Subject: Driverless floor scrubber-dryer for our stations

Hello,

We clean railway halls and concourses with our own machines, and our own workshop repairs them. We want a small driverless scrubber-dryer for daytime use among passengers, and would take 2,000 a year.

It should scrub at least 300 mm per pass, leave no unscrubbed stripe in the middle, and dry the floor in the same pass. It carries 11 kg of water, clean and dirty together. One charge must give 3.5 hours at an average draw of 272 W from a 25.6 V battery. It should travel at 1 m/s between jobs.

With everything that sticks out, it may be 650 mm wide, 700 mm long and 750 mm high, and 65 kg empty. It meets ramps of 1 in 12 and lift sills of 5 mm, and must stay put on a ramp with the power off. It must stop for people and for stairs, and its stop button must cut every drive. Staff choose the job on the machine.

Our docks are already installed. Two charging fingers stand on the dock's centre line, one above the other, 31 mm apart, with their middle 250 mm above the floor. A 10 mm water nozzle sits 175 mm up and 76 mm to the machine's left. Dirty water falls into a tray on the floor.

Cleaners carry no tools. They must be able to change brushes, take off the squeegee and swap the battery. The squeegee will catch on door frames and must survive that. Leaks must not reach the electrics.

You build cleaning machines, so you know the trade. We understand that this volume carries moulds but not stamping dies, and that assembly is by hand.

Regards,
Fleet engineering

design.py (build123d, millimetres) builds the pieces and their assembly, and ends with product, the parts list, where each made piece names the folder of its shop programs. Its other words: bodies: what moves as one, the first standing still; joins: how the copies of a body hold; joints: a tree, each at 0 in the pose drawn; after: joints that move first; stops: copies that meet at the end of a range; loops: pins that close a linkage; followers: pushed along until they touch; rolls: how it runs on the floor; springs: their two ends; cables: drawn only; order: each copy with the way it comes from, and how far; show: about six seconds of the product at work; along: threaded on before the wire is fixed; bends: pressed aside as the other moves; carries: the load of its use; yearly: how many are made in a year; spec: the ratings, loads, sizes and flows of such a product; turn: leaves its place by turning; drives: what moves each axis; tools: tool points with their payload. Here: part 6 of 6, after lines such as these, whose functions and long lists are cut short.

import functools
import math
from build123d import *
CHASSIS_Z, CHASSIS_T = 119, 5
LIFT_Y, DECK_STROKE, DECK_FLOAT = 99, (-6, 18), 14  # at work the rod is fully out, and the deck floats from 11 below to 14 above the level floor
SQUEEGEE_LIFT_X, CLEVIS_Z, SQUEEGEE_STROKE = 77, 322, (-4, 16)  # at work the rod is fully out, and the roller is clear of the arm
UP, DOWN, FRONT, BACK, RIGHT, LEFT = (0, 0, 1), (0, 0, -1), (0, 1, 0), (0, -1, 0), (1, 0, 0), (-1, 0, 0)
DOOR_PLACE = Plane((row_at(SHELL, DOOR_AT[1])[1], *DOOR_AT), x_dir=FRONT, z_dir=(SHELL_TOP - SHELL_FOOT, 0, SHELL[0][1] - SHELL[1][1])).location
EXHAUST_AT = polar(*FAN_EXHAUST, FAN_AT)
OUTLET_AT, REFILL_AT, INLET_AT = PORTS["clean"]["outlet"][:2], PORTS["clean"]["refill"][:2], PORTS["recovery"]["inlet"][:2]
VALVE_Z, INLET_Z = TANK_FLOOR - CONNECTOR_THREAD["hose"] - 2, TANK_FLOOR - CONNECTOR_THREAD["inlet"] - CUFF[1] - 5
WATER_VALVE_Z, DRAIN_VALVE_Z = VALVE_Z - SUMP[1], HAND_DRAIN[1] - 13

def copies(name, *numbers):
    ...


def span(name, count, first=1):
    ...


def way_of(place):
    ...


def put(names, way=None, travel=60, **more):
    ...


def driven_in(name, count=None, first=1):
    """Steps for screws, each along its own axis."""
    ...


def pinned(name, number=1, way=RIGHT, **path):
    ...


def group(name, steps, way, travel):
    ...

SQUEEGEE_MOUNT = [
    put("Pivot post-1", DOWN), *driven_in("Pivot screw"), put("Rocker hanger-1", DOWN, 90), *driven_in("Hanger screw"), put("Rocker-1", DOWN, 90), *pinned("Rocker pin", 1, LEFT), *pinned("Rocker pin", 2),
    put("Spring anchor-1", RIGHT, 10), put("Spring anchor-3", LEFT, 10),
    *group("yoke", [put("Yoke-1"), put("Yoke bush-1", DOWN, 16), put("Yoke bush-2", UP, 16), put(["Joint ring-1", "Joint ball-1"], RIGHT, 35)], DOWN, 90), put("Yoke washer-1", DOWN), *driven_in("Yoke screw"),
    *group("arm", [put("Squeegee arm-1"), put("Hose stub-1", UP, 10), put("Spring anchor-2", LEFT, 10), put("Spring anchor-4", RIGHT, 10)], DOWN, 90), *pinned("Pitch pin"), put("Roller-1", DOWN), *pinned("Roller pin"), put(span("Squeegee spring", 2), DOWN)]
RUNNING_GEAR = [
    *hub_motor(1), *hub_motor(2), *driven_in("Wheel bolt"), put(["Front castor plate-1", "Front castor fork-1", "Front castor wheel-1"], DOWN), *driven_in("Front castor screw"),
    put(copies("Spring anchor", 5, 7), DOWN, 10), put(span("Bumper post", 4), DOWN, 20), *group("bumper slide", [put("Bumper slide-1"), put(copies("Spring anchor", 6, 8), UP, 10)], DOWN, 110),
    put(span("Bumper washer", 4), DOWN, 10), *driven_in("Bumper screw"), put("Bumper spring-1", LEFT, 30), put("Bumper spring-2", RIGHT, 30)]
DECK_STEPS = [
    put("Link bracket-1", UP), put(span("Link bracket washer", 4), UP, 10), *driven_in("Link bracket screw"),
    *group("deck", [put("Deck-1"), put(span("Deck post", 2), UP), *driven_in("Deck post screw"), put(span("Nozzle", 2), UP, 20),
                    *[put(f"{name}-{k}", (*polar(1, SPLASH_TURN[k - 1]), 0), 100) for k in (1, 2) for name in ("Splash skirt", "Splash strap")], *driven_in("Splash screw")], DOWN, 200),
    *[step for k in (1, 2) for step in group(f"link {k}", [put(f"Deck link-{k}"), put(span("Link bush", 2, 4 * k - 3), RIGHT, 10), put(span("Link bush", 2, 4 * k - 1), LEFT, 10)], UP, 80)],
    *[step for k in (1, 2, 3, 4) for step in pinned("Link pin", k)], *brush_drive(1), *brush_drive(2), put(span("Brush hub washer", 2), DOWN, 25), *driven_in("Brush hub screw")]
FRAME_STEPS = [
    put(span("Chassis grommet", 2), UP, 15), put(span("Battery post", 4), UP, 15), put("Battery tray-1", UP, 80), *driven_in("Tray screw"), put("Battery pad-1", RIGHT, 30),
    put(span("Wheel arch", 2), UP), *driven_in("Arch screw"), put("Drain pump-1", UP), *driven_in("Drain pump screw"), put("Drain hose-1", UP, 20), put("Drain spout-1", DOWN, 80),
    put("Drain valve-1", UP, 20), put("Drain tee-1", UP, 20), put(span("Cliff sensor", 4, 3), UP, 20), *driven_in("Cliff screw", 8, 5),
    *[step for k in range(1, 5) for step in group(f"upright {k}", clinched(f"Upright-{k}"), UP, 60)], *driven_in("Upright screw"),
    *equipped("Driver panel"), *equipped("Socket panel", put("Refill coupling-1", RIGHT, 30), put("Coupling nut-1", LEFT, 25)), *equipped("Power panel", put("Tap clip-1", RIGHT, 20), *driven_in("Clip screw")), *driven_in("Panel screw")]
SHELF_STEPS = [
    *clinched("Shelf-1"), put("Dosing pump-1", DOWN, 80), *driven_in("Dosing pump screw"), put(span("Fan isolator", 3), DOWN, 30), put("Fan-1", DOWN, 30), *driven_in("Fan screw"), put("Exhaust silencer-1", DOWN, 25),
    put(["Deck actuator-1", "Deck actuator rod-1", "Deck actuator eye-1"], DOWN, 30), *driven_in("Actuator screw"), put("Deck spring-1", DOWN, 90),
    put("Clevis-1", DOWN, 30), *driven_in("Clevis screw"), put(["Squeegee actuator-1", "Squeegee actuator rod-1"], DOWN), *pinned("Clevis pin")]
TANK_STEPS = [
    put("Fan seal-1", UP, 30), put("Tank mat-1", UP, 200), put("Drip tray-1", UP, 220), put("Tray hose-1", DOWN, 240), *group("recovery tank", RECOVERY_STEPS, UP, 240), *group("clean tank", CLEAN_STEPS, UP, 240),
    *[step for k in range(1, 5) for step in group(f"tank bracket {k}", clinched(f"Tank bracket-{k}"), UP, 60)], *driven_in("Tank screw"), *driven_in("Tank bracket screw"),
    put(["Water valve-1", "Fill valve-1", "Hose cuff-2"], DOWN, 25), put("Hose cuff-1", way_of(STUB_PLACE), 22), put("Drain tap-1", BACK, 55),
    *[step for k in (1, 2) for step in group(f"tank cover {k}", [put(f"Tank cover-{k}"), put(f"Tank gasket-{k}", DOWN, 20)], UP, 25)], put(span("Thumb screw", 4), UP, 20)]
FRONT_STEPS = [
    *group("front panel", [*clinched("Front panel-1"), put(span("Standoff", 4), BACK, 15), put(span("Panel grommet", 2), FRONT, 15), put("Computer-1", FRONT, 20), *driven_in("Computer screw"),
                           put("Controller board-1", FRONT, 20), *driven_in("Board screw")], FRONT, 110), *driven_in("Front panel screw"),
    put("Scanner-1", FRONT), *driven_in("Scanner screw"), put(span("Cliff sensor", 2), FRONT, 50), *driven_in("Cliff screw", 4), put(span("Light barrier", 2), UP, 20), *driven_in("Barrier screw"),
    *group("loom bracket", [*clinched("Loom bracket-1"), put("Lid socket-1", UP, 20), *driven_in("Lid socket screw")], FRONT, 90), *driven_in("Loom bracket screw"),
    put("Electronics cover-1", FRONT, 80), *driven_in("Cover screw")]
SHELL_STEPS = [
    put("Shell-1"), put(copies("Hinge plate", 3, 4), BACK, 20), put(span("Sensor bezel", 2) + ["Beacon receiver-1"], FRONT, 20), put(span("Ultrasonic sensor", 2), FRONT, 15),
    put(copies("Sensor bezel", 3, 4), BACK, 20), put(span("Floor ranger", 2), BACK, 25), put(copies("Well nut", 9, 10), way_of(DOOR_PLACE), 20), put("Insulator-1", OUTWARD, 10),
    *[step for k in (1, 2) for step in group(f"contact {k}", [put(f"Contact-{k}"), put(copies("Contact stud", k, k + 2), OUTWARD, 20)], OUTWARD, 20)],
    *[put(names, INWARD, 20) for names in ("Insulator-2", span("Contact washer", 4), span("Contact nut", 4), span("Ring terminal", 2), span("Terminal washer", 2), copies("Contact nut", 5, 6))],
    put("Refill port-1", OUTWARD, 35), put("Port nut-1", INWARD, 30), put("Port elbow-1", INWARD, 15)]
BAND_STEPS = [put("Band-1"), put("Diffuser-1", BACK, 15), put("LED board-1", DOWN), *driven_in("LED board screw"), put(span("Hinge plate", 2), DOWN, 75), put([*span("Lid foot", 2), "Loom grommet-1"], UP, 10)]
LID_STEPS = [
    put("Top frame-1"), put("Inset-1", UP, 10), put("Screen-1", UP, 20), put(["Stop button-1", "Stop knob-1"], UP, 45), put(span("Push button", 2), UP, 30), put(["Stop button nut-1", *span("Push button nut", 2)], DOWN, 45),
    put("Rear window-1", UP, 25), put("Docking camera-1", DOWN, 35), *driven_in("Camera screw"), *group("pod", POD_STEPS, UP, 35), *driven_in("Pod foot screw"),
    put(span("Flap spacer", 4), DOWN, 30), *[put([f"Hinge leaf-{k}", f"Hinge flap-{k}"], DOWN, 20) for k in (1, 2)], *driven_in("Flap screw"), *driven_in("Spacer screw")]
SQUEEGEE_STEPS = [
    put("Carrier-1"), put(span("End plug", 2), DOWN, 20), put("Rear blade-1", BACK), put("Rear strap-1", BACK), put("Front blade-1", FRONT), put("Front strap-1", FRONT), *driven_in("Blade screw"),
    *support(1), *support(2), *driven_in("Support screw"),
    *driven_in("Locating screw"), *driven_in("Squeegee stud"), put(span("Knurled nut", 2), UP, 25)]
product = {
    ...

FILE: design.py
    "order": [
        put("Chassis-1"), *SQUEEGEE_MOUNT, *RUNNING_GEAR, *DECK_STEPS, *FRAME_STEPS,
        *group("shelf", SHELF_STEPS, UP, 480), *driven_in("Shelf screw"), *pinned("Link pin", 5, path=[[-100, 0, 0], [0, 150, 0]]), *pinned("Eye pin"), *TANK_STEPS,
        *FRONT_STEPS, put("Skirt left-1", LEFT, 240), put("Skirt right-1", RIGHT, 240), *driven_in("Skirt screw"),
        *group("shell", SHELL_STEPS, UP, 430), *group("band", BAND_STEPS, UP, 80), *driven_in("Band screw"),
        # The frame's leads end in the lid socket. The lid is wired on the bench up to its plug, and the light strip's lead plugs into that plug's hood.
        put("Lid plug-1", UP, 20), *group("lid", LID_STEPS, UP, 40), *driven_in("Hinge screw"), *driven_in("Collar screw"),
        # The shell's leads and its tube are clipped to its wall, and are plugged in through the door's opening. The battery goes in last, while the hand drain hose hangs out.
        put("Battery-1", RIGHT, 400), put("Battery strap-1", RIGHT, 90), put(copies("Knurled screw", 5, 6), RIGHT, 15),
        put("Service door-1", way_of(DOOR_PLACE), 20), put(copies("Knurled screw", 3, 4), way_of(DOOR_PLACE), 15),
        # In service the deck is raised 32 and the bumper drawn off: each brush then drops off its magnets and slides out beside the front castor.
        *[put([f"Brush-{k}", f"Brush plate-{k}"], DOWN, 35) for k in (1, 2)], put("Bumper-1", FRONT, 200), put(span("Knurled screw", 2), FRONT, 15), *group("squeegee", SQUEEGEE_STEPS, BACK, 100)],
    "show": [
        {"move": {"deck lift": DECK_STROKE[1], "squeegee lift": SQUEEGEE_STROKE[1]}, "seconds": 1},
        {"move": {"roll": 200}, "seconds": 0.8},
        {"move": {"deck lift": 0, "squeegee lift": 0, "left brush": 360, "right brush": 360}, "seconds": 1},
        {"light": True, "move": {"roll": 550, "left brush": 1440, "right brush": 1440, "left support roll": 800, "right support roll": 800, "squeegee swing": 10}, "seconds": 1.2, "steady": True},
        {"move": {"roll": 900, "left brush": 2520, "right brush": 2520, "left support roll": 1600, "right support roll": 1600, "squeegee swing": -10}, "seconds": 1.2, "steady": True},
        {"move": {"squeegee swing": 0, "lid": 80}, "seconds": 1.2}, {"move": {"lid": 0}, "seconds": 0.8}],
    "spec": {"size": [585, 584, 647], "grams": 55000, "volts": 25.6, "watts": 272, "run_hours": 3.5,
             "flows": [{"of": "air", "bar": 0.18, "in": [*INLET_AT, INLET_Z + 4], "out": [*EXHAUST_AT, CHASSIS_Z]},
                       {"of": "water", "bar": 0.02, "in": [*REFILL_AT, VALVE_Z - 48], "out": [*OUTLET_AT, WATER_VALVE_Z - 48]}]},
}
